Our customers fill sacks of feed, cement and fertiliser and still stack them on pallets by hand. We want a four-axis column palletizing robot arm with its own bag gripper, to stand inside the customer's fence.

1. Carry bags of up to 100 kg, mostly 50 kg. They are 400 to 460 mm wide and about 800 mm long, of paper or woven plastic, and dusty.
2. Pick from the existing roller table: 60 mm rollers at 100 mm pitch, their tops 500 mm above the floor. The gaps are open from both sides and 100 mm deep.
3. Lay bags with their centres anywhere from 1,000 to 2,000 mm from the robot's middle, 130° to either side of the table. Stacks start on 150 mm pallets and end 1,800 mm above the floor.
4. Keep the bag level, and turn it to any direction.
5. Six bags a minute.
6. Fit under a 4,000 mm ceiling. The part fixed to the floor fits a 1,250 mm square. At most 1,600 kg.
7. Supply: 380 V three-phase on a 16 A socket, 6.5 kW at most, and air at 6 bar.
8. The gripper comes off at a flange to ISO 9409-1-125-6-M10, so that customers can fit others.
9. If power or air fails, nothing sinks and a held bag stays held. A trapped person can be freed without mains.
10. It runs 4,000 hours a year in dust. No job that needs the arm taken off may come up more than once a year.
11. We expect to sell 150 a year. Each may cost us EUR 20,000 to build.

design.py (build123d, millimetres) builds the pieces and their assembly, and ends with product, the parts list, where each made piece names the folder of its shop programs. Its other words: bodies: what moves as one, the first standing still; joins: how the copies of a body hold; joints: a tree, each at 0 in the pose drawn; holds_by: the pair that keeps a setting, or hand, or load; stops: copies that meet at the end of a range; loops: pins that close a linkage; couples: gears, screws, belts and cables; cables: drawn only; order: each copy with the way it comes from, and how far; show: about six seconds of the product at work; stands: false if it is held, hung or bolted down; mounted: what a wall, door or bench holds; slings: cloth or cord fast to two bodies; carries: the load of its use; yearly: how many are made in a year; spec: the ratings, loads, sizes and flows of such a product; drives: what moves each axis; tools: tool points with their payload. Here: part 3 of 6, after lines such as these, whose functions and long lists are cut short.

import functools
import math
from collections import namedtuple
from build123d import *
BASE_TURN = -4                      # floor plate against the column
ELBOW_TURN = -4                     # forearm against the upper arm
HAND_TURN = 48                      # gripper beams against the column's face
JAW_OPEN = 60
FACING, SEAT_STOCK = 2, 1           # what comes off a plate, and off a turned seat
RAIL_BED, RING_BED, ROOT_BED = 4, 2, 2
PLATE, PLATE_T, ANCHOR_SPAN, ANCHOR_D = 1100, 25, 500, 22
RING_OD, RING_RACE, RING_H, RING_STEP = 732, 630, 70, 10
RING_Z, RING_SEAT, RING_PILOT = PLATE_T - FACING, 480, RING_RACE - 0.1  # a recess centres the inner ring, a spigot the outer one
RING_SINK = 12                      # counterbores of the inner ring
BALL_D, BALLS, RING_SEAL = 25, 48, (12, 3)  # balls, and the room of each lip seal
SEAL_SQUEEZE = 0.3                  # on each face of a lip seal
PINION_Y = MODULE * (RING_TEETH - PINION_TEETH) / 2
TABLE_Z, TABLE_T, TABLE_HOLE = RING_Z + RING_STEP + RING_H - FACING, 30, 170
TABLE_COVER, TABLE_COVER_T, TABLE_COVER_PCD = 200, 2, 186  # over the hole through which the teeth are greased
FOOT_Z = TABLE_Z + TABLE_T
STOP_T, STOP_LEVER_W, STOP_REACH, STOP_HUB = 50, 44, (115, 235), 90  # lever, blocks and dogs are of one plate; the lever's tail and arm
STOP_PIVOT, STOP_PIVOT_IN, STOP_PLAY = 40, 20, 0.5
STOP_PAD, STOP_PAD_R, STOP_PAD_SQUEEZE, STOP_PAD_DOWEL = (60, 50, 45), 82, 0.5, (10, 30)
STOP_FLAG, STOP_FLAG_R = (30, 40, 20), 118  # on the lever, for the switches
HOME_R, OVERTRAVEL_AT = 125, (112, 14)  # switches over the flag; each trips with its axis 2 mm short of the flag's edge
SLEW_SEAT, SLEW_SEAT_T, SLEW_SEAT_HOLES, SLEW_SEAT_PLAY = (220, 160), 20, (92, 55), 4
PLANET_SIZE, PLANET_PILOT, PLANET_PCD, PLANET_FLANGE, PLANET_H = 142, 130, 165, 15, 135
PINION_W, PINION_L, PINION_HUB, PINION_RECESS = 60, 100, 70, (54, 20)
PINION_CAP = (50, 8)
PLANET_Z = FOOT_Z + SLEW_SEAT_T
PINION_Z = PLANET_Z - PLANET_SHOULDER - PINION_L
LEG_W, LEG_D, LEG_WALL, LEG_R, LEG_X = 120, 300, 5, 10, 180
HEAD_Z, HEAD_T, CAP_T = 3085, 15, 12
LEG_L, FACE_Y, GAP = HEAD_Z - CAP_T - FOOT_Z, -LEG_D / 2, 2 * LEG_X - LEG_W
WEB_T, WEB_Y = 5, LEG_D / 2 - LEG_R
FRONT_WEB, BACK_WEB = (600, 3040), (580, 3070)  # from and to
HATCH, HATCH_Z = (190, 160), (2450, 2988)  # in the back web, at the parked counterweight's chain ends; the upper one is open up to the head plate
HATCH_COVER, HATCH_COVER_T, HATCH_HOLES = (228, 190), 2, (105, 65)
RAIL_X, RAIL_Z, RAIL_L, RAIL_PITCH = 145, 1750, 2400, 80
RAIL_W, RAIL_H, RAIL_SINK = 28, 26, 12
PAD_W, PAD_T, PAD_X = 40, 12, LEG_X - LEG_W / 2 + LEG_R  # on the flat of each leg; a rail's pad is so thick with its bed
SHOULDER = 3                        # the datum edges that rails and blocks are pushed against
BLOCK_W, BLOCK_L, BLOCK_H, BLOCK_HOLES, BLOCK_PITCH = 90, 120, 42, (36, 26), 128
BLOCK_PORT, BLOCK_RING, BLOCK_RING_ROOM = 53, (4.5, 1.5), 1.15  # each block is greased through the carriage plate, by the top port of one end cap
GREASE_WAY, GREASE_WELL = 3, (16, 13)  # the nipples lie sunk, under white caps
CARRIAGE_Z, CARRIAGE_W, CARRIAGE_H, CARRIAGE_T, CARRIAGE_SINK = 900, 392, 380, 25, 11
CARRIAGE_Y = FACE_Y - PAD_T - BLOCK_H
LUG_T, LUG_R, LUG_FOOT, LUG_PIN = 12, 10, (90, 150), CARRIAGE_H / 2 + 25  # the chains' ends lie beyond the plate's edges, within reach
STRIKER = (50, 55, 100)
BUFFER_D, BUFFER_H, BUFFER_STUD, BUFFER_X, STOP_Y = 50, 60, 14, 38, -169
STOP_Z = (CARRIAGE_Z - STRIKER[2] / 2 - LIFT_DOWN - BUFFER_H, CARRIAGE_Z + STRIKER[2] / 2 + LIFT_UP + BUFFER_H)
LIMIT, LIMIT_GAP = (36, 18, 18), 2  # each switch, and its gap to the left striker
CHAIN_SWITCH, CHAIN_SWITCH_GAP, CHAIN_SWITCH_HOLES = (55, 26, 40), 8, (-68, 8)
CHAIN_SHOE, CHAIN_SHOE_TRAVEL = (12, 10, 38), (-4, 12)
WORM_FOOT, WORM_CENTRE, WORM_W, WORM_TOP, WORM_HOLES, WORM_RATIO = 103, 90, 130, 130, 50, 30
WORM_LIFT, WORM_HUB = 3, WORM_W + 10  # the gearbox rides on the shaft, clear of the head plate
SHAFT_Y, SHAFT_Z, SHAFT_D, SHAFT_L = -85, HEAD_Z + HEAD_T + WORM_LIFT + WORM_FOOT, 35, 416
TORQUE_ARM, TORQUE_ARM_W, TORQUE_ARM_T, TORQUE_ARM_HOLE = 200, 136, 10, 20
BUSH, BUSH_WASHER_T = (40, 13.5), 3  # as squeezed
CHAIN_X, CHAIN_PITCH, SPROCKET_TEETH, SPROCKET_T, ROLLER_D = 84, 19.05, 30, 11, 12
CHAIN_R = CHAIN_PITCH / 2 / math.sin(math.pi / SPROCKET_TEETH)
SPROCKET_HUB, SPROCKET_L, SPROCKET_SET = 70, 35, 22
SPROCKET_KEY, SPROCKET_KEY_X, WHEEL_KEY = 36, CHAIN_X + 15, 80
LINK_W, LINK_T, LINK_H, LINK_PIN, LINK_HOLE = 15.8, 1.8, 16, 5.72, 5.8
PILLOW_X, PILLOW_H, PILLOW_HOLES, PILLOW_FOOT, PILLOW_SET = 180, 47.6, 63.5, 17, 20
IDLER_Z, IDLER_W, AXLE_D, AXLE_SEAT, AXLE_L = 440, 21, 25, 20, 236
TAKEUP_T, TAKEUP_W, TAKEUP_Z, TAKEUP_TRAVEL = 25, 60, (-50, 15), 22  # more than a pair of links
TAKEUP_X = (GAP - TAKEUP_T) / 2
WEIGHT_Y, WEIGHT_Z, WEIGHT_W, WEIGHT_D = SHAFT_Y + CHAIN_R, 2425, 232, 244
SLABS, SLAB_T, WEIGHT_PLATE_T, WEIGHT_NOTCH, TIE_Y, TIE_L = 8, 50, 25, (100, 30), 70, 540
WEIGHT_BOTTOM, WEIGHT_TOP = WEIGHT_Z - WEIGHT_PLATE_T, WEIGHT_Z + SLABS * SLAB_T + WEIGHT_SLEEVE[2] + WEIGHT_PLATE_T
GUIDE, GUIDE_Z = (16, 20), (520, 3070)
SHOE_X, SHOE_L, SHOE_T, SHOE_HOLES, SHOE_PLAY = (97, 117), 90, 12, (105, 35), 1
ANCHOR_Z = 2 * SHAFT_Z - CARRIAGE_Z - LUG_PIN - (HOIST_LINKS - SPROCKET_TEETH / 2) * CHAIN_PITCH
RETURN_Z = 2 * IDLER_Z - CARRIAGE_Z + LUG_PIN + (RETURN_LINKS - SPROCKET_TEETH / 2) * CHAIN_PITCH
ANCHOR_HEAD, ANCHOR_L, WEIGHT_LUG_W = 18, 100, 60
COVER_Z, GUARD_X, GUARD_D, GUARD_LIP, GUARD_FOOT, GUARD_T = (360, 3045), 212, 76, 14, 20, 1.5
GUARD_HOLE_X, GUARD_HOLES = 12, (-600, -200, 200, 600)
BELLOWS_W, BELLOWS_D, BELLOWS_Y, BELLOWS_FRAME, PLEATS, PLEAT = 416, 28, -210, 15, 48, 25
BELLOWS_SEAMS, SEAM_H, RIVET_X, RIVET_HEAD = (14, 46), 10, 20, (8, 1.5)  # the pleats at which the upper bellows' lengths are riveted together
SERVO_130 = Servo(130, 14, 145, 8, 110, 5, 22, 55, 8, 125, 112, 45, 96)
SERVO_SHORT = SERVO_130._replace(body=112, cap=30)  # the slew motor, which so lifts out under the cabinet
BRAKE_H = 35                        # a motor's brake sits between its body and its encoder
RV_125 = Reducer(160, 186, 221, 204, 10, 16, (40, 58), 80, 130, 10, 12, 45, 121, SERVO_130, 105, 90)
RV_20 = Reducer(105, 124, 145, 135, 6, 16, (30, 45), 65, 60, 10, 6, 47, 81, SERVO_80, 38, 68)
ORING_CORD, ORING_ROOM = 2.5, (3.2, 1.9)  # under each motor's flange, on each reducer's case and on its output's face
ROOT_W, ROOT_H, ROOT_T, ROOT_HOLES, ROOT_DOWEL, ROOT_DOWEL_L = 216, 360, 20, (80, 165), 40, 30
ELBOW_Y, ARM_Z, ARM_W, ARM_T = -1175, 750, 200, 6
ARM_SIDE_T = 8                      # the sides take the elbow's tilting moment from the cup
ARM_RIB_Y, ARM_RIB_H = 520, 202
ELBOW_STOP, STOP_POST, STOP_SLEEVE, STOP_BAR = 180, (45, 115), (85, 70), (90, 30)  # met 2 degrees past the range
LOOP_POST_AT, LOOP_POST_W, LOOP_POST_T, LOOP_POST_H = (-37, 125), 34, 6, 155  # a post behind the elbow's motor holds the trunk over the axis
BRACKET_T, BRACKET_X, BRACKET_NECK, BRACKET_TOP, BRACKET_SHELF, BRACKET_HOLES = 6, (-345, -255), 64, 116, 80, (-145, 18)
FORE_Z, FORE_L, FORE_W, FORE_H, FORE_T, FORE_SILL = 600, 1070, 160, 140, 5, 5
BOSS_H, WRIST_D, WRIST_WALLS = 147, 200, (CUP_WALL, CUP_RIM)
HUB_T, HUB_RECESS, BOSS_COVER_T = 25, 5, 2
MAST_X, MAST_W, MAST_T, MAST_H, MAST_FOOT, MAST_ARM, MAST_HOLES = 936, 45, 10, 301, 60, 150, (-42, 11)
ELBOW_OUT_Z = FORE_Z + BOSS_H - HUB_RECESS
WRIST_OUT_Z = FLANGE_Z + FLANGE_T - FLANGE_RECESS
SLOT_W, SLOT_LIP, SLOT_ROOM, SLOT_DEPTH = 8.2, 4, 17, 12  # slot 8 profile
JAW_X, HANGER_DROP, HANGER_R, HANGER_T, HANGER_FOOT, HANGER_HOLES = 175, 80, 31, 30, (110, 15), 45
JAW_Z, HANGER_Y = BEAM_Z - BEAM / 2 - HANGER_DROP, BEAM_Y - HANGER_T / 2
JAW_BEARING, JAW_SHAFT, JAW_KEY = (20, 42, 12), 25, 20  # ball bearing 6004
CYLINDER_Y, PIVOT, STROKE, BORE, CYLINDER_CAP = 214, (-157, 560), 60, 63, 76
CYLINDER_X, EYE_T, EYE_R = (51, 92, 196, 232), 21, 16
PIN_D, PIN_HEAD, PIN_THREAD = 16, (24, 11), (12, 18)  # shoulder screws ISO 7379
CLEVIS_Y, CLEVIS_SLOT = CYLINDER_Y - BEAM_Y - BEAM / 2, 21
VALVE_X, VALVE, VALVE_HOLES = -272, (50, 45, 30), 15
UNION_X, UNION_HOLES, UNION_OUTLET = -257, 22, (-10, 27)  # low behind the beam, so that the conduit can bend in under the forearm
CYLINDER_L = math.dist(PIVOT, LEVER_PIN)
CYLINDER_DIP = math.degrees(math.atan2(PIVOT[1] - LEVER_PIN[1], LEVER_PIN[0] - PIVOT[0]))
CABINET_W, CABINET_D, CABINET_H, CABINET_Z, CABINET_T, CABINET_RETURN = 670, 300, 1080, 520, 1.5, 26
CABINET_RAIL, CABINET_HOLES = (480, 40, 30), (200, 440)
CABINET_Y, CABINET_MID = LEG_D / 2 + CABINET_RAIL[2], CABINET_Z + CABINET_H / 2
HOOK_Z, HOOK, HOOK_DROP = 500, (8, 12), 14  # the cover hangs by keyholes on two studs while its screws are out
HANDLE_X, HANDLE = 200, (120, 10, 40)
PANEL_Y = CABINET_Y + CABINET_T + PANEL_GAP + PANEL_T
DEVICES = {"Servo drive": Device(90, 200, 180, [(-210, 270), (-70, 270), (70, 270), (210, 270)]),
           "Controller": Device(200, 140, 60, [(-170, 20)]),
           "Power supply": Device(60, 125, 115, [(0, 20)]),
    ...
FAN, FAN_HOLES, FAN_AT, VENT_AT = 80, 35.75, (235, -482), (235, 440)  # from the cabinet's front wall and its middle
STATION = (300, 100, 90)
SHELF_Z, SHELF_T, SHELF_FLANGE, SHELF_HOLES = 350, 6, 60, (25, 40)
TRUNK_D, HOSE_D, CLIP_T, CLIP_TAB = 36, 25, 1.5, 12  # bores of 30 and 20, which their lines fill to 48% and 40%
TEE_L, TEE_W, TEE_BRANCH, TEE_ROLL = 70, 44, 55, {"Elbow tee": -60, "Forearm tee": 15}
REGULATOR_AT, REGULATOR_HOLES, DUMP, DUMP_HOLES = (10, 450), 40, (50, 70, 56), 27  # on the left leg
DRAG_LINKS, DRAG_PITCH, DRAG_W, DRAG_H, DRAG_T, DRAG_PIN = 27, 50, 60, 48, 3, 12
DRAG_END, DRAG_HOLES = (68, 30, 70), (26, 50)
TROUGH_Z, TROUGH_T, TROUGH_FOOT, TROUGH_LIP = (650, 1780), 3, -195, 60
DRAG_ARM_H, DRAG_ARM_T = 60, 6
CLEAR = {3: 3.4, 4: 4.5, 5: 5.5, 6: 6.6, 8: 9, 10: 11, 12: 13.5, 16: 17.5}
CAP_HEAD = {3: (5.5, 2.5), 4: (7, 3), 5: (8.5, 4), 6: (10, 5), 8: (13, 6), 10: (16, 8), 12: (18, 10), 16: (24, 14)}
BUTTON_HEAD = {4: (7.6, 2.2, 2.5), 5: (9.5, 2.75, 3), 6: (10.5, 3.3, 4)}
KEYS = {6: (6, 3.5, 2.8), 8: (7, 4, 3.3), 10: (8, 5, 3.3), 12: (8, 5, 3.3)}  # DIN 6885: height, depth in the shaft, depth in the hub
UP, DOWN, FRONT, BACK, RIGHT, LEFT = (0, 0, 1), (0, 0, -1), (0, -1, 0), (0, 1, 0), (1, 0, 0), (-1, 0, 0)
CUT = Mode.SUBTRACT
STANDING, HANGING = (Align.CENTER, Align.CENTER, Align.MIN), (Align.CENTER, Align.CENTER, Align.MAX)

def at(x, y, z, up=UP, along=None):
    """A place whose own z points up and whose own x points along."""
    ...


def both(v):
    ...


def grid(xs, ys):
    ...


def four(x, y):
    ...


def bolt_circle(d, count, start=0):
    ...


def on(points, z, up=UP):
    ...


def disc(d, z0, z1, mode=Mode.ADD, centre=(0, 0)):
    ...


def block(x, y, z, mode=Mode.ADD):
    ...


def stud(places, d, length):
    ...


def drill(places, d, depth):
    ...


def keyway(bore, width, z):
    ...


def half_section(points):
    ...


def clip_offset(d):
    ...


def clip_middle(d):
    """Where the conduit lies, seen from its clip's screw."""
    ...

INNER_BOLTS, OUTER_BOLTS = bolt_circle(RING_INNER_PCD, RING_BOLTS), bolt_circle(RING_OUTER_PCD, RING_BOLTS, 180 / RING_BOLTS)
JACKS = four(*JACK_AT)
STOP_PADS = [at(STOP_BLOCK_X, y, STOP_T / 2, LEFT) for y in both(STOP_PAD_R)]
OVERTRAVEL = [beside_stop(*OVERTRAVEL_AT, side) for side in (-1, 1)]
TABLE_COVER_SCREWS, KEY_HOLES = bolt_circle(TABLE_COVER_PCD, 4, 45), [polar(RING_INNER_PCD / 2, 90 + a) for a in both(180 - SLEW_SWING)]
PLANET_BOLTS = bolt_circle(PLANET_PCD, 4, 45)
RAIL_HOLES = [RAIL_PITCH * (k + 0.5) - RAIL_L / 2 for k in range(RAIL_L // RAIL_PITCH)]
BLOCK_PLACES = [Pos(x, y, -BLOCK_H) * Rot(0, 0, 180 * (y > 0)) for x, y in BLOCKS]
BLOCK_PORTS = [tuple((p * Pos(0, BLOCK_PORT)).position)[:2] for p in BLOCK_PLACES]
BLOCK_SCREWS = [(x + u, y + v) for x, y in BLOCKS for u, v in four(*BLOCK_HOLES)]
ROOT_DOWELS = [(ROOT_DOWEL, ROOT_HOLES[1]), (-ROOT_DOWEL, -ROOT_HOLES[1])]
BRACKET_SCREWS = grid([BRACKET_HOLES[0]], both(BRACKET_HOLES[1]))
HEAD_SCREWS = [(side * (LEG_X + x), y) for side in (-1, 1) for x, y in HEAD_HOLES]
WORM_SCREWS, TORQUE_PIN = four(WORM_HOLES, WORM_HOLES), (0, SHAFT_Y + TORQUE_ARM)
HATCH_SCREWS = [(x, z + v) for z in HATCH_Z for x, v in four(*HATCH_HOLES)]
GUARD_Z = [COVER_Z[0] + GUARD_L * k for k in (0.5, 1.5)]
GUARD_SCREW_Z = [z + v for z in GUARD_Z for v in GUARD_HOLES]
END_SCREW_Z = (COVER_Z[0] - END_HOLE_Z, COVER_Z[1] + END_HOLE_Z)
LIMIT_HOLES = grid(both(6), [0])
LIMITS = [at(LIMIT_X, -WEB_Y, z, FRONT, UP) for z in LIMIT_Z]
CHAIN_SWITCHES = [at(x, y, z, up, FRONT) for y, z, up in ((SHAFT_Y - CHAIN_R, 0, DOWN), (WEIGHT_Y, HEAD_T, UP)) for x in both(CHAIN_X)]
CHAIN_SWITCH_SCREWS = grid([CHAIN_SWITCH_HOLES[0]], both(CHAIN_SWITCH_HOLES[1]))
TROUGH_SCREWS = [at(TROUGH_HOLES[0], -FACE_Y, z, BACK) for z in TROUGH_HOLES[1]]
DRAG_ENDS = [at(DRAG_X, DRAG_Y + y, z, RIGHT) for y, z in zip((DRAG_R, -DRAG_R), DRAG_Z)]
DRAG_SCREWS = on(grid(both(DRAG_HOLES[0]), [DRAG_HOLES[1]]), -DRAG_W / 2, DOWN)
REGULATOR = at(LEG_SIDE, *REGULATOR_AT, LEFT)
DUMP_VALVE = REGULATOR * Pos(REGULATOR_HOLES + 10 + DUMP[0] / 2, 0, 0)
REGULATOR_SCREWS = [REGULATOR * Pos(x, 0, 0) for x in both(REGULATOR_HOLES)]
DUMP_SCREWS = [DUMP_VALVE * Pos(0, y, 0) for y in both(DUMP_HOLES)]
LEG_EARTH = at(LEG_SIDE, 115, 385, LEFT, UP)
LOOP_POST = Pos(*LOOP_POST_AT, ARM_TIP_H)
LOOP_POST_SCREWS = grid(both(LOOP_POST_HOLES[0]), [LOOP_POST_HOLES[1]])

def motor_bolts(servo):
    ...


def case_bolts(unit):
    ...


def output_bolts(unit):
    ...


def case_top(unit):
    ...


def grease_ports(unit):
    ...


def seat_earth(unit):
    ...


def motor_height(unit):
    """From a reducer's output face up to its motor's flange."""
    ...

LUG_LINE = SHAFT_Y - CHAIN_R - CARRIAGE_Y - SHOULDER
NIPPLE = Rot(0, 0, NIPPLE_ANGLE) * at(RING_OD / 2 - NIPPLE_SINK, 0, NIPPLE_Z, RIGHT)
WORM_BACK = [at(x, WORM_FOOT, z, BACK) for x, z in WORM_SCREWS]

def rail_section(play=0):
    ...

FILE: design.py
@functools.cache
def make_guide_block():
    with BuildPart() as runner:
        block(both(30), both(BLOCK_L / 2), (6, BLOCK_H - 1))
        block(both(BLOCK_W / 2), both(BLOCK_L / 2 - 13.5), (BLOCK_H - 16, BLOCK_H))
        disc(12, BLOCK_H - 1, BLOCK_H, centre=(0, BLOCK_PORT))
        extrude(rail_section(0.06), BLOCK_L, both=True, mode=CUT)
        drill([at(0, BLOCK_PORT, BLOCK_H)], BLOCK_RING[0] + 2 * BLOCK_RING[1], BLOCK_RING_ROOM)
        drill([at(0, BLOCK_PORT, BLOCK_H)], GREASE_WAY, BLOCK_H - RAIL_H)
        drill(on(four(*BLOCK_HOLES), BLOCK_H), 10, 16)
    return runner.part


def sprocket_outline():
    with BuildSketch() as outline:
        Circle(CHAIN_R + 6)
        with PolarLocations(CHAIN_R, SPROCKET_TEETH):
            Circle(ROLLER_D / 2 + 0.15, mode=CUT)
            Polygon((-2, -5.7), (7, -9.2), (7, 9.2), (-2, 5.7), align=None, mode=CUT)
    return outline.sketch


SPROCKET_SCREW = at(0, SPROCKET_HUB / 2, SPROCKET_SET, BACK)


@functools.cache
def make_sprocket():
    with BuildPart() as wheel:
        extrude(sprocket_outline(), SPROCKET_T / 2, both=True)
        disc(SPROCKET_HUB, 0, SPROCKET_L)
        disc(SHAFT_D, -SPROCKET_T, SPROCKET_L, CUT)
        keyway(SHAFT_D, 10, (-SPROCKET_T, SPROCKET_L))
        drill([SPROCKET_SCREW], 8, SPROCKET_HUB / 2)
    return wheel.part


@functools.cache
def make_idler():
    with BuildPart() as wheel:
        extrude(sprocket_outline(), SPROCKET_T / 2, both=True)
        Cylinder(28, 16)
        Cylinder(15.05, 16, mode=CUT)
        Cylinder(18.1, 8.2, mode=CUT)
    return wheel.part


@functools.cache
def make_idler_race():
    with BuildPart() as race:
        Cylinder(15, IDLER_W)
        Cylinder(18, 8)
        Cylinder(AXLE_SEAT / 2, IDLER_W, mode=CUT)
    return race.part


@functools.cache
def make_chain():
    """The links on a wheel, drawn all round it since they turn with it; the straight runs stand among the cables"""
    inside, rollers = SPROCKET_T / 2 + 0.35, bolt_circle(2 * CHAIN_R, SPROCKET_TEETH)
    with BuildPart() as chain:
        with BuildSketch(Plane.XY.offset(inside)):
            Circle(CHAIN_R + 6)
            Circle(CHAIN_R - 6, mode=CUT)
            with Locations(*rollers):
                Circle(LINK_H / 2)
        extrude(amount=LINK_W / 2 + LINK_T - inside)
        mirror(about=Plane.XY)
        stud(on(rollers, -inside), ROLLER_D, 2 * inside)
        stud(on(rollers, -11), LINK_PIN, 22)
    return chain.part


@functools.cache
def make_connecting_link():
    """One pin at the origin, in a lug or an anchor; the other, along y, takes the chain's last roller."""
    with BuildPart() as link:
        with BuildSketch(Plane.XY.offset(LINK_W / 2)):
            SlotCenterPoint((0, CHAIN_PITCH / 2), (0, 0), LINK_H)
        extrude(amount=LINK_T)
        mirror(about=Plane.XY)
        stud(on([(0, 0), (0, CHAIN_PITCH)], -11), LINK_PIN, 22)
    return link.part


@functools.cache
def make_chain_anchor():
    """Its pin hole lies along x, at the origin."""
    with BuildPart() as anchor:
        with BuildSketch(Plane.YZ):
            Circle(LUG_R)
            Rectangle(2 * LUG_R, ANCHOR_HEAD, align=(Align.CENTER, Align.MAX))
            Circle(LINK_HOLE / 2, mode=CUT)
        extrude(amount=LINK_W / 2 - 0.3, both=True)
        disc(12, -ANCHOR_L, -ANCHOR_HEAD)
    return anchor.part


@functools.cache
def make_drag_end():
    """An end bracket of the energy chain; its cheeks snap over the last link's pins."""
    wide, low, high = DRAG_END
    with BuildPart() as end:
        with BuildSketch(Plane.XY.offset(DRAG_W / 2 - DRAG_T)):
            SlotCenterPoint((0, low / 2), (0, 0), DRAG_H - 8)
            Circle(DRAG_PIN / 2 + 0.05, mode=CUT)
        extrude(amount=DRAG_T)
        mirror(about=Plane.XY)
        block(both(wide / 2), (low, high), both(DRAG_W / 2))
        block(both(TRUNK_D / 2 + 2), (low, high), both(DRAG_W / 2 - 2 * DRAG_T), CUT)
        drill(DRAG_SCREWS, 6, 16)
    return end.part


@functools.cache
def make_pillow_block():
    """The shaft runs along z; the foot lies toward -y."""
    with BuildPart() as housing:
        block(both(83.5), (-PILLOW_H, PILLOW_FOOT - PILLOW_H), both(24))
        Cylinder(46, 30)
        with BuildSketch():
            Polygon((-52, -PILLOW_H), (52, -PILLOW_H), (44, 0), (-44, 0), align=None)
        extrude(amount=11, both=True)
        Cylinder(23.55, 60, mode=CUT)
        Cylinder(28.1, 12.2, mode=CUT)
        drill([at(x, PILLOW_FOOT - PILLOW_H, 0, BACK) for x in both(PILLOW_HOLES)], 17, PILLOW_FOOT)
    return housing.part


PILLOW_SCREW = at(0, 23.5, PILLOW_SET, BACK)


@functools.cache
def make_pillow_insert():
    with BuildPart() as ring:
        disc(47, -17.5, 25.4)
        Cylinder(28, 12)
        Cylinder(SHAFT_D / 2, 60, mode=CUT)
        drill([PILLOW_SCREW], 8, 20)
    return ring.part


@functools.cache
def make_bearing_ring(outer):
    bore, outside, width = JAW_BEARING
    with BuildPart() as ring:
        disc(outside if outer else 27, 0, width)
        disc(27.1 if outer else bore, 0, width, CUT)
    return ring.part


@functools.cache
def make_key(width, length):
    """DIN 6885 A, along z, its underside at x = 0."""
    with BuildPart() as key:
        with BuildSketch(Plane((0, 0, 0), x_dir=UP, z_dir=RIGHT)):
            SlotOverall(length - 0.04, width - 0.02)
        extrude(amount=KEYS[width][0])
    return key.part


@functools.cache
def make_buffer():
    with BuildPart() as buffer:
        disc(BUFFER_D, 0, BUFFER_H)
        fillet(buffer.edges().sort_by(Axis.Z)[-1], 4)
        disc(10, -BUFFER_STUD, 0)
    return buffer.part


@functools.cache
def make_stop_pad():
    """Its bore is tight on the dowel, so that it stays on its block while the lever is away"""
    with BuildPart() as pad:
        Box(*STOP_PAD, align=STANDING)
        chamfer(pad.edges().group_by(Axis.Z)[-1], 2)
        disc(STOP_PAD_DOWEL[0] - 0.5, 0, STOP_PAD[2], CUT)
    return pad.part


@functools.cache
def make_bellows(length, seams=()):
    """Pleats of one size, which lie flatter the further they are drawn out, between two end frames."""
    step = (length - 4) / (2 * PLEATS)
    depth = math.sqrt(PLEAT ** 2 - step ** 2)
    front = [(-BELLOWS_D / 2 + depth * (k % 2), 2 + k * step) for k in range(2 * PLEATS + 1)]
    with BuildPart() as bellows:
        with BuildSketch(Plane.YZ):
            Polygon(*front, *[(y + 3, z) for y, z in front[::-1]], align=None)
        extrude(amount=BELLOWS_W / 2, both=True)
        for z in (0, length - 2):
            block(both(BELLOWS_W / 2), (-BELLOWS_D / 2, BELLOWS_FRAME - BELLOWS_D / 2), (z, z + 2))
        for y, z in (front[2 * pleat] for pleat in seams):
            block(both(BELLOWS_W / 2), (y, y + 3), (z - SEAM_H / 2, z + SEAM_H / 2))
            stud([at(x, y, z, FRONT) for x in both(RIVET_X)], *RIVET_HEAD)
    return bellows.part


# ---------------------------------------------------------------- bought pneumatics

CYLINDER_PORTS = [at(x, CYLINDER_CAP / 2 + 12, 0, BACK) for x in (CYLINDER_X[0] + 20, CYLINDER_X[3] - 18)]
PISTON_X, PISTON_L, SENSOR_RAIL = CYLINDER_X[1] + 8, 28, BORE / 2 + 8
REED_PLACES = [at(PISTON_X + PISTON_L / 2 + x, 0, -SENSOR_RAIL, DOWN) for x in (0, STROKE)]


def along_x(d, x0, x1, mode=Mode.ADD):
    with Locations(at(x0, 0, 0, RIGHT)):
        Cylinder(d / 2, x1 - x0, align=STANDING, mode=mode)


def eye(x, x0, x1, t):
    with BuildSketch() as outline:
        with Locations((x, 0)):
            Circle(EYE_R)
        with Locations(((x0 + x1) / 2, 0)):
            Rectangle(x1 - x0, 20)
        with Locations((x, 0)):
            Circle(PIN_D / 2, mode=CUT)
    extrude(outline.sketch, t / 2, both=True)


@functools.cache
def make_cylinder_cap(front):
    """The cylinder runs along x from its rear eye, whose pin lies along z."""
    x0, x1 = CYLINDER_X[2:] if front else CYLINDER_X[:2]
    port = CYLINDER_PORTS[front]
    with BuildPart() as cap:
        with BuildSketch(Plane.YZ.offset(x0)):
            RectangleRounded(CYLINDER_CAP, CYLINDER_CAP, 18)
        extrude(amount=x1 - x0 - 10 * front)
        stud([port * Pos(0, 0, -16)], 14, 16)
        if front:
            along_x(40, x1 - 10, x1)
            stud([at(x0 + 13, -CYLINDER_CAP / 2, 0, FRONT)], 22, 8)  # the end lock
            along_x(BORE, PISTON_X + PISTON_L + STROKE, x0)
            along_x(20.1, PISTON_X, x1, CUT)
        else:
            along_x(BORE, x1, PISTON_X)
            eye(0, 0, x0, CLEVIS_SLOT - 0.4)
    return cap.part


@functools.cache
def make_cylinder_barrel():
    with BuildPart() as barrel:
        along_x(BORE + 6, *CYLINDER_X[1:3])
        block(CYLINDER_X[1:3], both(5), (-SENSOR_RAIL, 0))
        along_x(BORE, *CYLINDER_X[1:3], CUT)
        drill(REED_PLACES, 3, 6)
    return barrel.part


@functools.cache
def make_piston_rod():
    with BuildPart() as rod:
        along_x(BORE - 0.1, PISTON_X, PISTON_X + PISTON_L)
        along_x(20, PISTON_X, CYLINDER_L - 44)
        with BuildSketch(Plane.YZ.offset(CYLINDER_L - 62)):
            RegularPolygon(12, 6, major_radius=False)
        extrude(amount=10)
        eye(CYLINDER_L, CYLINDER_L - 44, CYLINDER_L, EYE_T)
    return rod.part


@functools.cache
def make_reed_switch():
    with BuildPart() as switch:
        block(both(13), both(4), (0, 6))
        drill([at(0, 0, 6)], CLEAR[3], 6)
    return switch.part


VALVE_PORTS = [at(x, -VALVE[1] / 2 - 12, z, FRONT) for x, z in grid(both(11), (22, 8))]
VALVE_INLET = at(0, VALVE[1] / 2 + 12, VALVE[2] / 2, BACK)


@functools.cache
def make_valve():
    with BuildPart() as valve:
        Box(*VALVE, align=STANDING)
        stud([p * Pos(0, 0, -12) for p in (*VALVE_PORTS, VALVE_INLET)], 13, 12)
        stud([VALVE_INLET * Pos(x, 0, -12) for x in both(16)], 12, 9)  # the exhausts' silencers
        drill(on(grid(both(VALVE_HOLES), [0]), VALVE[2]), CLEAR[5], VALVE[2])
    return valve.part


@functools.cache
def make_valve_coils():
    with BuildPart() as coils:
        block((VALVE[0] / 2, VALVE[0] / 2 + 28), both(21), (4, VALVE[2] + 4))
        block((VALVE[0] / 2 + 4, VALVE[0] / 2 + 24), (21, 36), (8, VALVE[2]))
    return coils.part


@functools.cache
def make_hose_union():
    """Ends the gripper's conduit, and hands on its air and its leads."""
    with BuildPart() as union:
        block(both(UNION_HOLES + 7), (-25, 18), (0, 10))
        block(both(17), (-55, -25), (0, 44))
        with Locations(at(0, -25, UNION_OUTLET[1], BACK)):
            Cone(HOSE_D / 2 + 4, HOSE_D / 2 + 2, UNION_OUTLET[0] + 25, align=STANDING)
        drill(on(grid(both(UNION_HOLES), [0]), 10), CLEAR[5], 10)
    return union.part


@functools.cache
def make_regulator():
    """Filter and regulator with gauge and pressure switch, on its bracket; y points down."""
    with BuildPart() as unit:
        block(both(REGULATOR_HOLES + 10), both(12), (0, 3))
        block(both(26), both(22), (3, 56))
        stud([at(0, 22, 30, BACK)], 42, 85)
        stud([at(0, -22, 30, FRONT)], 36, 50)
        stud([at(0, 0, 56)], 40, 14)
        stud([at(26, 0, 36, RIGHT), at(-26, 0, 36, LEFT)], 16, 6)
        drill(on(grid(both(REGULATOR_HOLES), [0]), 3), CLEAR[5], 3)
    return unit.part


@functools.cache
def make_dump_valve():
    """Its coil stands on top; y points down."""
    w, h, d = DUMP
    with BuildPart() as valve:
        block(both(w / 2), both(h / 2), (0, 6))
        block(both(w / 2), both(20), (6, d))
        block((-w / 2, -6), (-h / 2 - 20, -20), (d - 30, d))
        stud([at(w / 2, 0, 36, RIGHT), at(-w / 2, 0, 36, LEFT)], 16, 6)
        stud([at(16, 20, 36, BACK)], 16, 30)
        drill(on(grid([0], both(DUMP_HOLES)), 6), CLEAR[5], 6)
    return valve.part


@functools.cache
def make_air_plug():
    with BuildPart() as plug:
        along_x(16, 0, 25)
        along_x(10, 25, 45)
    return plug.part


# ---------------------------------------------------------------- bought electrics

@functools.cache
def make_device(name):
    """A unit for the mounting panel, with a foot for two screws and a terminal row at its top and its bottom."""
    w, h, d, *_ = DEVICES[name]
    with BuildPart() as unit:
        block(both(min(w / 2, 20)), both(h / 2 + 15), (0, 3))
        Box(w, h, d, align=STANDING)
        for y in both(h / 2):
            block(both(w / 2), (y - 14, y + 14), (d - 16, d), CUT)
        if name == "Servo drive":
            for k in range(4):
                block((w / 2 - 8 - 8 * k, w / 2 - 3 - 8 * k), both(h / 2), (10, d - 50), CUT)
        drill(on(grid([0], both(h / 2 + 8)), 3), CLEAR[5], 3)
    return unit.part


FAN_SCREWS = four(FAN_HOLES, FAN_HOLES)


@functools.cache
def make_fan():
    with BuildPart() as fan:
        with BuildSketch():
            RectangleRounded(FAN, FAN, 4)
            Circle(FAN / 2 - 2, mode=CUT)
            Circle(16)
            with PolarLocations(26, 7):
                Rectangle(28, 7, rotation=25)
        extrude(amount=-25)
        drill(on(FAN_SCREWS, 0), 4, 25)
    return fan.part


@functools.cache
def make_grille():
    with BuildPart() as grille:
        with BuildSketch():
            RectangleRounded(FAN + 4, FAN + 4, 5)
            with GridLocations(0, 9, 1, 7):
                Rectangle(58, 4, mode=CUT)
        extrude(amount=6)
        drill(on(FAN_SCREWS, 6), CLEAR[4], 6)
    return grille.part


@functools.cache
def make_panel_part(head_d, head_h, tail):
    """A switch or socket for a 22 mm hole; a ring nut holds it."""
    with BuildPart() as part:
        disc(30, 0, 8)
        disc(head_d, 8, head_h)
        fillet(part.edges().sort_by(Axis.Z)[-1], 4)
        disc(22, -14, 0)
        disc(20, -tail, -14)
    return part.part


@functools.cache
def make_gland(thread, height, bore):
    with BuildPart() as gland:
        with BuildSketch():
            RegularPolygon(thread / 2 + 2.5, 6, major_radius=False)
        extrude(amount=6)
        disc(thread + 4, 6, height)
        disc(thread, -12, 0)
        disc(bore, -12, height, CUT)
    return gland.part


@functools.cache
def make_earth_lug():
    with BuildPart() as lug:
        disc(10, 0, 1)
        block(both(3), (4, 14), (0, 1))
        disc(5.3, 0, 1, CUT)
    return lug.part


HOME_L = FOOT_Z - PLATE_T - STOP_T - STOP_FLAG[2] - 2  # set 2 mm over the flag


@functools.cache
def make_home_switch():
    with BuildPart() as switch:
        disc(12, -HOME_L, 8)
        with BuildSketch():
            RegularPolygon(8.5, 6, major_radius=False)
        extrude(amount=4)
    return switch.part


@functools.cache
def make_limit_switch():
    with BuildPart() as switch:
        Box(*LIMIT, align=STANDING)
        drill(on(LIMIT_HOLES, LIMIT[2]), CLEAR[3], LIMIT[2])
        drill(on(LIMIT_HOLES, LIMIT[2]), 6.5, 6)
    return switch.part


SHOE_BACK = -ROLLER_D / 2 - CHAIN_SHOE[0]
SWITCH_FRONT = SHOE_BACK - CHAIN_SWITCH_GAP
SHOE_COLLAR = (SWITCH_FRONT - 24, SWITCH_FRONT - 20)


@functools.cache
def make_chain_switch():
    """The case, with spring and contact inside; the chain runs along z through the origin, and the shoe presses toward +x."""
    length, wide, high = CHAIN_SWITCH
    with BuildPart() as case:
        block((SWITCH_FRONT - length, SWITCH_FRONT), both(wide / 2), (0, high))
        block((SHOE_COLLAR[1], SWITCH_FRONT), both(4.1), (high / 2 - 10.1, high / 2 + 10.1), CUT)
        block([x + travel for x, travel in zip(SHOE_COLLAR, CHAIN_SHOE_TRAVEL)], both(4.1), (high / 2 - 13.1, high / 2 + 13.1), CUT)
        drill(on(CHAIN_SWITCH_SCREWS, high), CLEAR[4], high)
    return case.part


@functools.cache
def make_chain_shoe():
    """Rides on the rollers, between the chain's plates."""
    middle = CHAIN_SWITCH[2] / 2
    with BuildPart() as shoe:
        with Locations((SHOE_BACK, 0, middle)):
            Box(*CHAIN_SHOE, align=(Align.MIN, Align.CENTER, Align.CENTER))
        chamfer(shoe.edges().filter_by(Axis.Y).group_by(Axis.X)[-1], 4)
        block((SHOE_COLLAR[0], SHOE_BACK), both(4), (middle - 10, middle + 10))
        block(SHOE_COLLAR, both(4), (middle - 13, middle + 13))
    return shoe.part


@functools.cache
def make_plug():
    with BuildPart() as plug:
        along_x(56, 60, 140)
        along_x(44, 0, 60)
    return plug.part


@functools.cache
def make_operator_station():
    """Isolator, stop button, reset button and three sockets; it is fixed outside the fence, and drawn with its leads short"""
    length, _, h = STATION
    with BuildPart() as box:
        Box(*STATION, align=STANDING)
        fillet(box.edges().filter_by(Axis.Z), 10)
        for x, d, high in ((-105, 60, 30), (-30, 40, 34), (20, 28, 12), (60, 26, 20), (95, 26, 20), (130, 26, 20)):
            disc(d, h, h + high, centre=(x, 0))
        stud([at(-length / 2, y, 20, LEFT) for y in both(20)] + [at(length / 2, 0, 20, RIGHT)], 26, 20)
    return box.part


@functools.cache
def make_handle():
    """A bow along y."""
    span, d, high = HANDLE
    with BuildPart() as handle:
        with BuildSketch(Plane.YZ) as bow:
            Rectangle(span + d, high, align=(Align.CENTER, Align.MIN))
            fillet(bow.vertices().group_by(Axis.Y)[-1], 1.5 * d)
            Rectangle(span - d, high - d, align=(Align.CENTER, Align.MIN), mode=CUT)
        extrude(amount=d / 2, both=True)
        drill(on(grid([0], both(span / 2)), 0, DOWN), 5, 12)
    return handle.part


@functools.cache
def make_cover_stud():
    with BuildPart() as pin:
        disc(5, -6, 0)
        disc(HOOK[0], 0, CABINET_T + 1)
        disc(HOOK[1], CABINET_T + 1, CABINET_T + 4)
        hex_socket(3, CABINET_T + 4, 2.5)
    return pin.part


def tee_branch(roll):
    return Pos(*clip_middle(TRUNK_D)) * Rot(0, roll, 0) * Rot(45, 0, 0) * Pos(0, 0, TEE_BRANCH)


@functools.cache
def make_tee(roll):
    """A hinged Y-piece on a foot: its screw at the origin, the trunk along y."""
    x, _, z = clip_middle(TRUNK_D)
    with BuildPart() as tee:
        stud([at(x, -TEE_L / 2, z, BACK)], TEE_W, TEE_L)
        stud([tee_branch(roll) * Pos(0, 0, -TEE_BRANCH)], HOSE_D + 7, TEE_BRANCH)
        block((x, 8), both(10), (0, 2 * CLIP_T))
        block((x - TEE_W, 0), both(TEE_L), (-TEE_W, 0), CUT)
        drill([at(x, TEE_L, z, BACK)], TRUNK_D + 0.5, 2 * TEE_L)
        drill([tee_branch(roll)], HOSE_D + 0.5, TEE_BRANCH)
        drill([at(0, 0, 2 * CLIP_T)], CLEAR[5], 2 * CLIP_T)
    return tee.part


@functools.cache
def make_clip(d):
    """A P-clip: its screw at the origin, the conduit along y."""
    with BuildPart() as clip:
        with BuildSketch(Plane.XZ):
            with Locations(clip_middle(d)[::2]):
                Circle(d / 2 + CLIP_T + 0.25)
            with Locations((8, 0)):
                Rectangle(clip_offset(d) + 8, 2 * CLIP_T, align=(Align.MAX, Align.MIN))
            with Locations(clip_middle(d)[::2]):
                Circle(d / 2 + 0.25, mode=CUT)
        extrude(amount=7.5, both=True)
        drill([at(0, 0, 2 * CLIP_T)], CLEAR[5], 2 * CLIP_T)
    return clip.part


# ---------------------------------------------------------------- fasteners

def hex_socket(across, top, depth):
    with BuildSketch(Plane.XY.offset(top)) as socket:
        RegularPolygon(across / 2, 6, major_radius=False)
    extrude(socket.sketch, -depth, mode=CUT)


@functools.cache
def make_screw(standard, d, length):
    tip = min(0.6, 0.12 * d)
    shank = [(0, -length), (d / 2 - tip, -length), (d / 2, tip - length), (d / 2, 0)]
    with BuildPart() as screw:
        if standard == "ISO4762":
            head, key = CAP_HEAD[d]
            revolve(half_section([*shank, (head / 2, 0), (head / 2, 0.9 * d), (head / 2 - 0.1 * d, d), (0, d)]), Axis.Z)
            hex_socket(key, d, 0.55 * d)
        elif standard == "ISO7380":
            head, h, key = BUTTON_HEAD[d]
            revolve(half_section([*shank, (head / 2, 0), (head / 2, 0.15 * h), (0.44 * head, 0.45 * h), (0.33 * head, 0.8 * h), (0.2 * head, h), (0, h)]), Axis.Z)
            hex_socket(key, h, 0.6 * h)
        else:
            revolve(half_section([*shank, (0, 0)]), Axis.Z)
            if standard == "ISO4026":
                hex_socket(d / 2, 0, 3.9)
    return screw.part


@functools.cache
def make_shoulder_screw(length):
    with BuildPart() as screw:
        disc(PIN_HEAD[0], 0, PIN_HEAD[1])
        disc(PIN_D - 0.04, -length, 0)
        disc(PIN_THREAD[0], -length - PIN_THREAD[1], -length)
        hex_socket(8, PIN_HEAD[1], 6)
    return screw.part


@functools.cache
def make_nut(d, across, height):
    with BuildPart() as nut:
        with BuildSketch():
            RegularPolygon(across / 2, 6, major_radius=False)
            Circle(d / 2, mode=CUT)
        extrude(amount=height)
    return nut.part


@functools.cache
def make_tie_nut():
    with BuildPart() as nut:
        add(make_nut(16, 24, 14.8))
        with Locations((0, 0, 14.8)):
            Cone(11.3, 9.6, 4.8, align=STANDING)
        disc(16, 0, 20, CUT)
    return nut.part


@functools.cache
def make_earth_stud():
    with BuildPart() as pin:
        disc(5, 0, 12)
    return pin.part


@functools.cache
def make_blanking_plug(hole, head, depth):
    with BuildPart() as plug:
        disc(hole + 2.5 * head, 0, head)
        disc(hole + 0.4 * head, -depth, 0)
        disc(hole - 3 * head, -depth, 0, CUT)
    return plug.part


@functools.cache
def make_washer(bore, outside, t):
    with BuildPart() as washer:
        disc(outside, 0, t)
        disc(bore, 0, t, CUT)
    return washer.part


@functools.cache
def make_t_nut(d):
    """For slot 8; it bears on the slot's lips at z = 0."""
    half = [(3.9, 2), (3.9, 0), (7.8, 0), (7.8, -3.5), (5.5, -6)]
    with BuildPart() as nut:
        with BuildSketch(Plane.YZ):
            Polygon(*half, *[(-y, z) for y, z in half[::-1]], align=None)
        extrude(amount=10, both=True)
        disc(d, -6, 2, CUT)
    return nut.part


@functools.cache
def make_dowel(d, length):
    with BuildPart() as pin:
        disc(d, 0, length)
        chamfer(pin.edges().filter_by(GeomType.CIRCLE), 1)
    return pin.part


@functools.cache
def make_clinch_nut():
    with BuildPart() as nut:
        disc(8.7, 0, 2)
        disc(6.4, -0.9, 0)
        disc(5, -0.9, 2, CUT)
    return nut.part


# ---------------------------------------------------------------- where every copy goes, and on which body

COPIES = {}


def place(body, name, *where):
    COPIES.setdefault(name, []).extend((body, p) for p in where)


def places(name):
    return [p for _, p in COPIES[name]]


def of(name, *bodies):
    return [f"{name}-{k + 1}" for k, (body, _) in enumerate(COPIES[name]) if body in bodies or not bodies]


def within(frame, where):
    return [frame * p for p in where]


def point(frame, x=0, y=0, z=0):
    return [round(v, 3) for v in (frame * Pos(x, y, z)).position]


def heading(frame, way=UP):
    return [round(v, 6) for v in (frame * Pos(*way)).position - frame.position]


def fit_motor(name, body, rotor_body, frame, servo, brake=BRAKE_H, encoder_turn=0):
    place(body, f"{name} motor", frame)
    place(body, f"{name} stator", frame)
    place(rotor_body, f"{name} rotor", frame)
    place(body, f"{name} encoder", frame * Pos(0, 0, servo.body + brake) * Rot(0, 0, encoder_turn))
    if brake:
        place(body, f"{name} brake", frame * Pos(0, 0, servo.body))
    place(body, "Motor screw" if servo.size == SERVO_130.size else "Wrist motor screw", *within(frame, on(motor_bolts(servo), servo.flange)))


def fit_reducer(name, unit, body, output_body, frame):
    place(body, f"{name} seat", frame * Pos(0, 0, unit.flange_z[1]))
    place(body, f"{name} reducer", frame)
    place(body, f"{name} seal", frame)
    place(f"{name.lower()} rotor", f"{name} input gear", frame)
    place(body, f"{name} case screw", *within(frame, on(case_bolts(unit), unit.flange_z[0], DOWN)))
    place(body, f"{name} O-ring", frame * Pos(0, 0, motor_height(unit) - ORING_ROOM[1] / 2))
    place(body, f"{name} case ring", frame * Pos(0, 0, case_top(unit) + ORING_ROOM[1] / 2))
    place(output_body, f"{name} output ring", frame * Pos(0, 0, -ORING_ROOM[1] / 2))
    place(body, "Grease nipple", *within(frame, on(grease_ports(unit), motor_height(unit))))
    fit_earth(body, frame * Pos(0, 0, unit.flange_z[1]) * seat_earth(unit), "Earth screw")


def fit_earth(body, spot, fastener):
    """On bare metal: a ring terminal under a toothed washer."""
    place(body, "Earth lug", spot)
    place(body, "Earth washer", spot * Pos(0, 0, 1))
    place(body, fastener, spot * Pos(0, 0, 1.6))


def fit_in_slot(name, nut, grip, where):
    """Screws through a piece that is grip thick, each into a T-nut of a beam."""
    place("hand", name, *where)
    place("hand", nut, *[p * Pos(0, 0, -grip - SLOT_LIP) for p in where])


WORLD, BASE = Location(), Rot(0, 0, BASE_TURN)
SLEW_DRIVE = Pos(0, PINION_Y, PLANET_Z)
SLEW_MOTOR = SLEW_DRIVE * Pos(0, 0, PLANET_H) * Rot(0, 0, 45)
WORM = Pos(0, SHAFT_Y - WORM_CENTRE, SHAFT_Z) * Rot(0, 0, 180)
LIFT_MOTOR = WORM * Pos(0, 0, WORM_TOP)
SHAFT = at(0, SHAFT_Y, SHAFT_Z, RIGHT, UP)
CARRIAGE = at(0, CARRIAGE_Y, CARRIAGE_Z, FRONT)
CARRIAGE_FACE, BRACKET = CARRIAGE * Pos(0, 0, CARRIAGE_T), CARRIAGE * Pos(0, 0, CARRIAGE_T + FACING)
ARM = Pos(0, ELBOW_Y, ARM_Z)
ELBOW_DRIVE = Pos(0, ELBOW_Y, ELBOW_OUT_Z) * Rot(0, 0, 180)
ELBOW_MOTOR = ELBOW_DRIVE * Pos(0, 0, motor_height(RV_125))
FOREARM = Pos(0, ELBOW_Y, FORE_Z) * Rot(0, 0, ELBOW_TURN - 90)
FORE_TOP = FOREARM * Pos(0, 0, FORE_SILL + FORE_H)
WRIST_DRIVE = FOREARM * Pos(FORE_L, 0, WRIST_OUT_Z - FORE_Z) * Rot(0, 0, -45)
WRIST_MOTOR = WRIST_DRIVE * Pos(0, 0, motor_height(RV_20))
HAND = Pos(WRIST_DRIVE.position.X, WRIST_DRIVE.position.Y, 0) * Rot(0, 0, HAND_TURN)
SIDES = {"right": HAND, "left": HAND * Rot(0, 0, 180)}
JAWS = {k: side * Pos(JAW_X, 0, JAW_Z) * Rot(0, -JAW_OPEN, 0) * at(0, 0, 0, FRONT) for k, side in SIDES.items()}
CYLINDERS = {k: side * Pos(PIVOT[0], -CYLINDER_Y, PIVOT[1]) * Rot(0, CYLINDER_DIP, 0) * at(0, 0, 0, FRONT) for k, side in SIDES.items()}
CABINET = Pos(0, CABINET_Y, CABINET_MID)
PANEL_FACE = at(0, PANEL_Y, CABINET_MID, BACK, LEFT)

# Base and slew
STOP_FOOT = BASE * Pos(0, 0, PLATE_T)
STATION_PLACE, PLUG, AIR_PLUG = Pos(-520, 860, 0) * Rot(0, 0, 90), Pos(-570, 1180, 28) * Rot(0, 0, 110), Pos(-630, 800, 8) * Rot(0, 0, 100)
place("base", "Floor plate", BASE)
place("base", "Jack screw", *within(BASE, on(JACKS, PLATE_T)))
place("base", "Stop block", STOP_FOOT, STOP_FOOT * Rot(0, 0, 180))
place("base", "Stop pad", *[pad for segment in places("Stop block") for pad in within(segment, STOP_PADS)])
place("base", "Pad dowel", *[pad * Pos(0, 0, -STOP_PAD_DOWEL[1] / 2) for pad in places("Stop pad")])
place("base", "Stop pivot", STOP_FOOT)
place("base", "Pivot washer", STOP_FOOT * Pos(0, 0, STOP_T + STOP_PLAY))
place("base", "Pivot screw", places("Pivot washer")[0] * Pos(0, 0, 3))
place("stop lever", "Stop lever", STOP_FOOT)
place("stop lever", "Stop flag", STOP_FOOT * Pos(0, -STOP_FLAG_R, STOP_T))
place("base", "Inner ring", BASE * Pos(0, 0, RING_Z))
place("base", "Inner ring screw", *within(BASE, on(INNER_BOLTS, RING_Z + RING_H - RING_SINK)))
place("base", "Operator station", STATION_PLACE)
place("base", "Mains plug", PLUG)
place("base", "Air plug", AIR_PLUG)
place("column", "Outer ring", Pos(0, 0, RING_Z + RING_STEP))
place("column", "Slew balls", Pos(0, 0, RING_Z + (RING_H + RING_STEP) / 2))
place("base", "Slew seal", Pos(0, 0, RING_Z + RING_STEP - RING_SEAL[1] - SEAL_SQUEEZE))
place("column", "Slew seal", Pos(0, 0, RING_Z + RING_H - SEAL_SQUEEZE))
place("column", "Grease nipple", Pos(0, 0, RING_Z + RING_STEP) * NIPPLE)
place("column", "Turntable", Pos(0, 0, TABLE_Z))
place("column", "Turntable screw", *on(OUTER_BOLTS, FOOT_Z))
place("column", "Ring bed", Pos(0, 0, TABLE_Z + FACING))
place("column", "Stop dog", Pos(0, 0, TABLE_Z - STOP_T), at(0, 0, TABLE_Z, DOWN, LEFT))
place("column", "Table cover", Pos(0, 0, FOOT_Z))
place("column", "Table screw", *on(TABLE_COVER_SCREWS, FOOT_Z + TABLE_COVER_T))
place("column", "Blanking plug", *on(KEY_HOLES, FOOT_Z))
place("column", "Home switch", Pos(0, -HOME_R, FOOT_Z))
place("column", "Overtravel switch", *on(OVERTRAVEL, FOOT_Z))
place("column", "Slew seat", Pos(0, PINION_Y, FOOT_Z))
place("column", "Seat washer", *within(SLEW_DRIVE, on(four(*SLEW_SEAT_HOLES), 0)))
place("column", "Seat screw", *within(SLEW_DRIVE, on(four(*SLEW_SEAT_HOLES), 2.5)))
place("column", "Planetary gearbox", SLEW_DRIVE)
place("column", "Planetary screw", *within(SLEW_DRIVE, on(PLANET_BOLTS, PLANET_FLANGE)))
place("pinion", "Planetary output", SLEW_DRIVE * Rot(0, 0, 90))
place("pinion", "Pinion", Pos(0, PINION_Y, PINION_Z) * Rot(0, 0, 90))
place("pinion", "Pinion cap", at(0, PINION_Y, PINION_Z + PINION_RECESS[1], DOWN))
place("pinion", "Pinion screw", at(0, PINION_Y, PINION_Z + PINION_RECESS[1] - PINION_CAP[1], DOWN))
place("slew rotor", "Planetary input", SLEW_DRIVE * Rot(0, 0, 45))
fit_motor("Slew", "column", "slew rotor", SLEW_MOTOR, SERVO_SHORT)

# Column
RAILS = [at(x, FACE_Y - PAD_T, RAIL_Z, FRONT) for x in both(RAIL_X)]
LIFT_STOPS = [at(0, STOP_Y, STOP_Z[0]), at(0, STOP_Y, STOP_Z[1], DOWN, LEFT)]
place("column", "Right leg", Pos(LEG_X, 0, FOOT_Z))
place("column", "Left leg", Pos(-LEG_X, 0, FOOT_Z))
place("column", "Leg cap", at(-LEG_X, 0, HEAD_Z, DOWN, LEFT), at(LEG_X, 0, HEAD_Z - CAP_T))
place("column", "Front web", at(0, WEB_T - WEB_Y, FRONT_WEB[0], FRONT))
place("column", "Back web", at(0, WEB_Y - WEB_T, BACK_WEB[0], BACK, LEFT))
place("column", "Hatch cover", *[at(0, WEB_Y, z, BACK, LEFT) for z in HATCH_Z])
place("column", "Hatch screw", *[at(x, WEB_Y + HATCH_COVER_T, z, BACK) for x, z in HATCH_SCREWS])
place("column", "Rail pad", *[rail * Pos(0, 0, -PAD_T) * Rot(0, 0, turn) for rail, turn in zip(RAILS, (180, 0))])
place("column", "Rail bed", *[pad * Pos(0, 0, PAD_T - RAIL_BED) for pad in places("Rail pad")])
place("column", "Weight guide", *[Pos(x, WEIGHT_Y, GUIDE_Z[0]) for x in both((GAP - GUIDE[0]) / 2)])
place("column", "Takeup block", *[at(x, SHAFT_Y, IDLER_Z, RIGHT) for x in both(TAKEUP_X)])
place("column", "Buffer lug", *LIFT_STOPS)
place("column", "Buffer", *[lug * Pos(x, 0, 0) for lug in LIFT_STOPS for x in both(BUFFER_X)])
place("column", "Cabinet rail", *[at(0, -FACE_Y, CABINET_MID + z, BACK) for z in both(CABINET_HOLES[1])])
place("column", "Shelf pad", *[at(x, -FACE_Y, SHELF_Z - SHELF_HOLES[1], BACK) for x in both(LEG_X)])
place("column", "Rail", *RAILS)
place("column", "Rail screw", *[rail * Pos(0, y, RAIL_H - RAIL_SINK) for rail in RAILS for y in RAIL_HOLES])
place("column", "Limit switch", *LIMITS)
place("column", "Limit screw", *[switch * Pos(x, y, 12) for switch in LIMITS for x, y in LIMIT_HOLES])
place("column", "Guard", *[Pos(side * GUARD_X, FACE_Y, z) * Rot(0, 90 - 90 * side, 0) for side in (-1, 1) for z in GUARD_Z])
place("column", "Cover end", Pos(0, FACE_Y, COVER_Z[0]) * Rot(0, 180, 0), Pos(0, FACE_Y, COVER_Z[1]))
place("column", "Guard screw", *[at(x, FACE_Y - GUARD_T, z, FRONT) for x, z in grid(both(GUARD_X + GUARD_HOLE_X), GUARD_SCREW_Z) + grid(both(LEG_X), END_SCREW_Z)])
place("column", "Air regulator", REGULATOR)
place("column", "Regulator screw", *[p * Pos(0, 0, 3) for p in REGULATOR_SCREWS])
place("column", "Dump valve", DUMP_VALVE)
place("column", "Dump valve screw", *[p * Pos(0, 0, 6) for p in DUMP_SCREWS])
place("column", "Cable trough", WORLD)
place("column", "Trough screw", *[p * Pos(0, 0, TROUGH_T) for p in TROUGH_SCREWS])
for on_body, drag_end, grip in zip(("column", "carriage"), DRAG_ENDS, (TROUGH_T, DRAG_ARM_T)):
    place(on_body, "Drag end", drag_end)
    place(on_body, "Drag screw", *[drag_end * p * Pos(0, 0, grip) for p in DRAG_SCREWS])
fit_earth("column", LEG_EARTH, "Earth screw")

# Lift drive
PILLOWS = [at(-PILLOW_X, SHAFT_Y, SHAFT_Z, LEFT, FRONT), at(PILLOW_X, SHAFT_Y, SHAFT_Z, RIGHT, BACK)]
SPROCKETS = [at(-CHAIN_X, SHAFT_Y, SHAFT_Z, LEFT, UP), at(CHAIN_X, SHAFT_Y, SHAFT_Z, RIGHT, UP)]
IDLERS = [at(x, SHAFT_Y, IDLER_Z, RIGHT, DOWN) for x in both(CHAIN_X)]
place("column", "Head plate", Pos(0, 0, HEAD_Z))
place("column", "Head screw", *on(HEAD_SCREWS, HEAD_Z + HEAD_T))
place("column", "Chain switch", *within(Pos(0, 0, HEAD_Z), CHAIN_SWITCHES))
place("column", "Switch screw", *[switch * p for switch in places("Chain switch") for p in on(CHAIN_SWITCH_SCREWS, CHAIN_SWITCH[2])])
for strand, switch in enumerate(places("Chain switch"), 1):
    place(f"chain shoe {strand}", "Chain shoe", switch)
place("column", "Riser", *[at(x, SHAFT_Y, HEAD_Z + HEAD_T, UP, BACK) for x in both(PILLOW_X)])
place("column", "Worm gearbox", Pos(0, SHAFT_Y, SHAFT_Z))
place("column", "Torque arm", Pos(0, SHAFT_Y + WORM_FOOT, SHAFT_Z))
place("column", "Worm gearbox screw", *[Pos(0, SHAFT_Y + TORQUE_ARM_T, SHAFT_Z) * p for p in WORM_BACK])
place("column", "Bush", *[Pos(*TORQUE_PIN, HEAD_Z + HEAD_T + z) for z in (0, BUSH[1] + TORQUE_ARM_T)])
place("column", "Bush washer", places("Bush")[1] * Pos(0, 0, BUSH[1]))
place("column", "Torque pin", places("Bush washer")[0] * Pos(0, 0, BUSH_WASHER_T))
place("column", "Pillow block", *PILLOWS)
place("column", "Pillow washer", *[p * at(x, PILLOW_FOOT - PILLOW_H, 0, BACK) for p in PILLOWS for x in both(PILLOW_HOLES)])
place("column", "Pillow screw", *[washer * Pos(0, 0, 2.5) for washer in places("Pillow washer")])
place("drive shaft", "Drive shaft", SHAFT)
place("drive shaft", "Worm wheel", SHAFT)
place("drive shaft", "Wheel key", SHAFT * Pos(SHAFT_D / 2 - KEYS[10][1], 0, 0))
place("drive shaft", "Sprocket key", *[SHAFT * Pos(SHAFT_D / 2 - KEYS[10][1], 0, z) for z in both(SPROCKET_KEY_X)])
place("drive shaft", "Sprocket", *SPROCKETS)
place("drive shaft", "Shaft spacer", *[p * Pos(0, 0, WORM_HUB / 2 - CHAIN_X) for p in SPROCKETS])
place("drive shaft", "Hoist chain", *SPROCKETS)
place("drive shaft", "Sprocket screw", *[p * at(0, SHAFT_D / 2 - 0.02 + 16, SPROCKET_SET, BACK) for p in SPROCKETS])
place("drive shaft", "Pillow insert", *PILLOWS)
place("drive shaft", "Insert screw", *[p * at(0, SHAFT_D / 2 - 0.02 + 8, PILLOW_SET, BACK) for p in PILLOWS])
place("lift rotor", "Worm", WORM)
fit_motor("Lift", "column", "lift rotor", LIFT_MOTOR, SERVO_130, encoder_turn=135)
place("column", "Idler axle", at(0, SHAFT_Y, IDLER_Z, RIGHT, DOWN))
place("column", "Takeup screw", *[at(x, SHAFT_Y, IDLER_Z + TAKEUP_Z[0], DOWN) for x in both(TAKEUP_X)])
place("column", "Idler race", *IDLERS)
for on_body, idler in zip(("left idler", "right idler"), IDLERS):
    place(on_body, "Idler", idler)
    place(on_body, "Return chain", idler)

# Counterweight
NUT_H = 10.8
WEIGHT_ENDS = [at(0, WEIGHT_Y, WEIGHT_BOTTOM, DOWN), at(0, WEIGHT_Y, WEIGHT_TOP)]
SHOES = [end * Rot(0, 0, turn) for end in WEIGHT_ENDS for turn in (0, 180)]
place("weight", "Weight slab", *[Pos(0, WEIGHT_Y, WEIGHT_Z + k * SLAB_T) for k in range(SLABS)])
place("weight", "Weight plate", WEIGHT_ENDS[0] * Pos(0, 0, -WEIGHT_PLATE_T))
place("weight", "Weight lug", *[WEIGHT_ENDS[0] * at(x, 0, 0, RIGHT) for x in both(CHAIN_X)])
place("weight", "Weight sleeve", *[Pos(0, WEIGHT_Y + y, WEIGHT_Z + SLABS * SLAB_T) for y in both(TIE_Y)])
place("weight", "Anchor plate", WEIGHT_ENDS[1] * Pos(0, 0, -WEIGHT_PLATE_T))
place("weight", "Chain anchor", *[Pos(x, WEIGHT_Y, ANCHOR_Z) for x in both(CHAIN_X)])
place("weight", "Anchor nut", *[WEIGHT_ENDS[1] * Pos(x, 0, z) for z in (0, -WEIGHT_PLATE_T - NUT_H, -WEIGHT_PLATE_T - 2 * NUT_H) for x in both(CHAIN_X)])
place("weight", "Connecting link", *[at(x, WEIGHT_Y, z, way) for z, way in ((ANCHOR_Z, RIGHT), (RETURN_Z, LEFT)) for x in both(CHAIN_X)])
place("weight", "Tie rod", *[Pos(0, WEIGHT_Y + y, (WEIGHT_BOTTOM + WEIGHT_TOP + TIE_L) / 2) for y in both(TIE_Y)])
place("weight", "Tie nut", *[end * Pos(0, y, 0) for end in WEIGHT_ENDS for y in both(TIE_Y)])
place("weight", "Shoe", *SHOES)
place("weight", "Shoe washer", *[shoe * Pos(SHOE_HOLES[0], y, SHOE_T) for shoe in SHOES for y in both(SHOE_HOLES[1])])
place("weight", "Shoe screw", *[washer * Pos(0, 0, 1.6) for washer in places("Shoe washer")])

# Carriage and upper arm
BELLOWS_L = (CARRIAGE_Z - CARRIAGE_H / 2 - COVER_Z[0], COVER_Z[1] - CARRIAGE_Z - CARRIAGE_H / 2)
place("carriage", "Guide block", *within(CARRIAGE, BLOCK_PLACES))
place("carriage", "Block ring", *within(CARRIAGE, on(BLOCK_PORTS, -BLOCK_RING_ROOM / 2)))
place("carriage", "Block nipple", *within(BRACKET, on(BLOCK_PORTS, -GREASE_WELL[1])))
place("carriage", "Grease cap", *within(BRACKET, on(BLOCK_PORTS, 0)))
place("carriage", "Carriage plate", CARRIAGE)
place("carriage", "Block screw", *within(CARRIAGE, on(BLOCK_SCREWS, CARRIAGE_T - CARRIAGE_SINK)))
place("carriage", "Chain lug", *[at(x, CARRIAGE_Y + SHOULDER, CARRIAGE_Z, way) for way in (RIGHT, LEFT) for x in both(CHAIN_X)])
place("carriage", "Connecting link", *[lug * Pos(LUG_LINE, LUG_PIN, 0) for lug in places("Chain lug")])
place("carriage", "Striker", *[Pos(x, CARRIAGE_Y + SHOULDER + STRIKER[1] / 2, CARRIAGE_Z) for x in both(BUFFER_X)])
place("carriage", "Lower bellows", Pos(0, BELLOWS_Y, COVER_Z[0]))
place("carriage", "Upper bellows", Pos(0, BELLOWS_Y, COVER_Z[1] - BELLOWS_L[1]))
place("carriage", "Cable bracket", BRACKET)
place("carriage", "Drag arm", DRAG_ENDS[1] * Pos(0, DRAG_HOLES[1], -DRAG_W / 2))
place("carriage", "Bracket screw", *within(BRACKET, on(BRACKET_SCREWS, BRACKET_T)))
place("carriage", "Root dowel", *within(CARRIAGE_FACE, on(ROOT_DOWELS, -ROOT_DOWEL_L / 2)))
place("carriage", "Root bed", CARRIAGE_FACE)
place("carriage", "Root flange", CARRIAGE_FACE * Pos(0, 0, ROOT_BED))
place("carriage", "Root screw", *within(CARRIAGE_FACE, on(four(*ROOT_HOLES), ROOT_BED + ROOT_T)))
place("carriage", "Arm bottom", ARM)
place("carriage", "Arm top", ARM)
place("carriage", "Arm side", *[ARM * at(x, 0, 0, RIGHT) for x in both((ARM_W - ARM_SIDE_T) / 2)])
place("carriage", "Arm rib", ARM * at(0, ARM_RIB_Y, ARM_T + ARM_RIB_H / 2, FRONT))
place("carriage", "Stop bar", ARM * Pos(0, ELBOW_STOP, ARM_T))
place("carriage", "Stop post", ARM * Pos(0, ELBOW_STOP, -STOP_SLEEVE[1]))
place("carriage", "Stop sleeve", ARM * Pos(0, ELBOW_STOP, -STOP_SLEEVE[1]))
place("carriage", "Elbow cup", ARM)
place("carriage", "Loop post", ARM * LOOP_POST)
place("carriage", "Loop post screw", *within(ARM * LOOP_POST, on(LOOP_POST_SCREWS, LOOP_POST_T)))
fit_reducer("Elbow", RV_125, "carriage", "forearm", ELBOW_DRIVE)
fit_motor("Elbow", "carriage", "elbow rotor", ELBOW_MOTOR, SERVO_130)

# Forearm
MAST = FORE_TOP * Pos(MAST_X, 0, 0)
place("forearm", "Elbow output", FOREARM * Pos(0, 0, ELBOW_OUT_Z - FORE_Z))
place("forearm", "Forearm boss", FOREARM * at(0, 0, BOSS_H, DOWN))
place("forearm", "Forearm hub", FOREARM * Pos(0, 0, BOSS_H - HUB_T))
place("forearm", "Hub screw", *within(FOREARM, on(output_bolts(RV_125), BOSS_H - HUB_T, DOWN)))
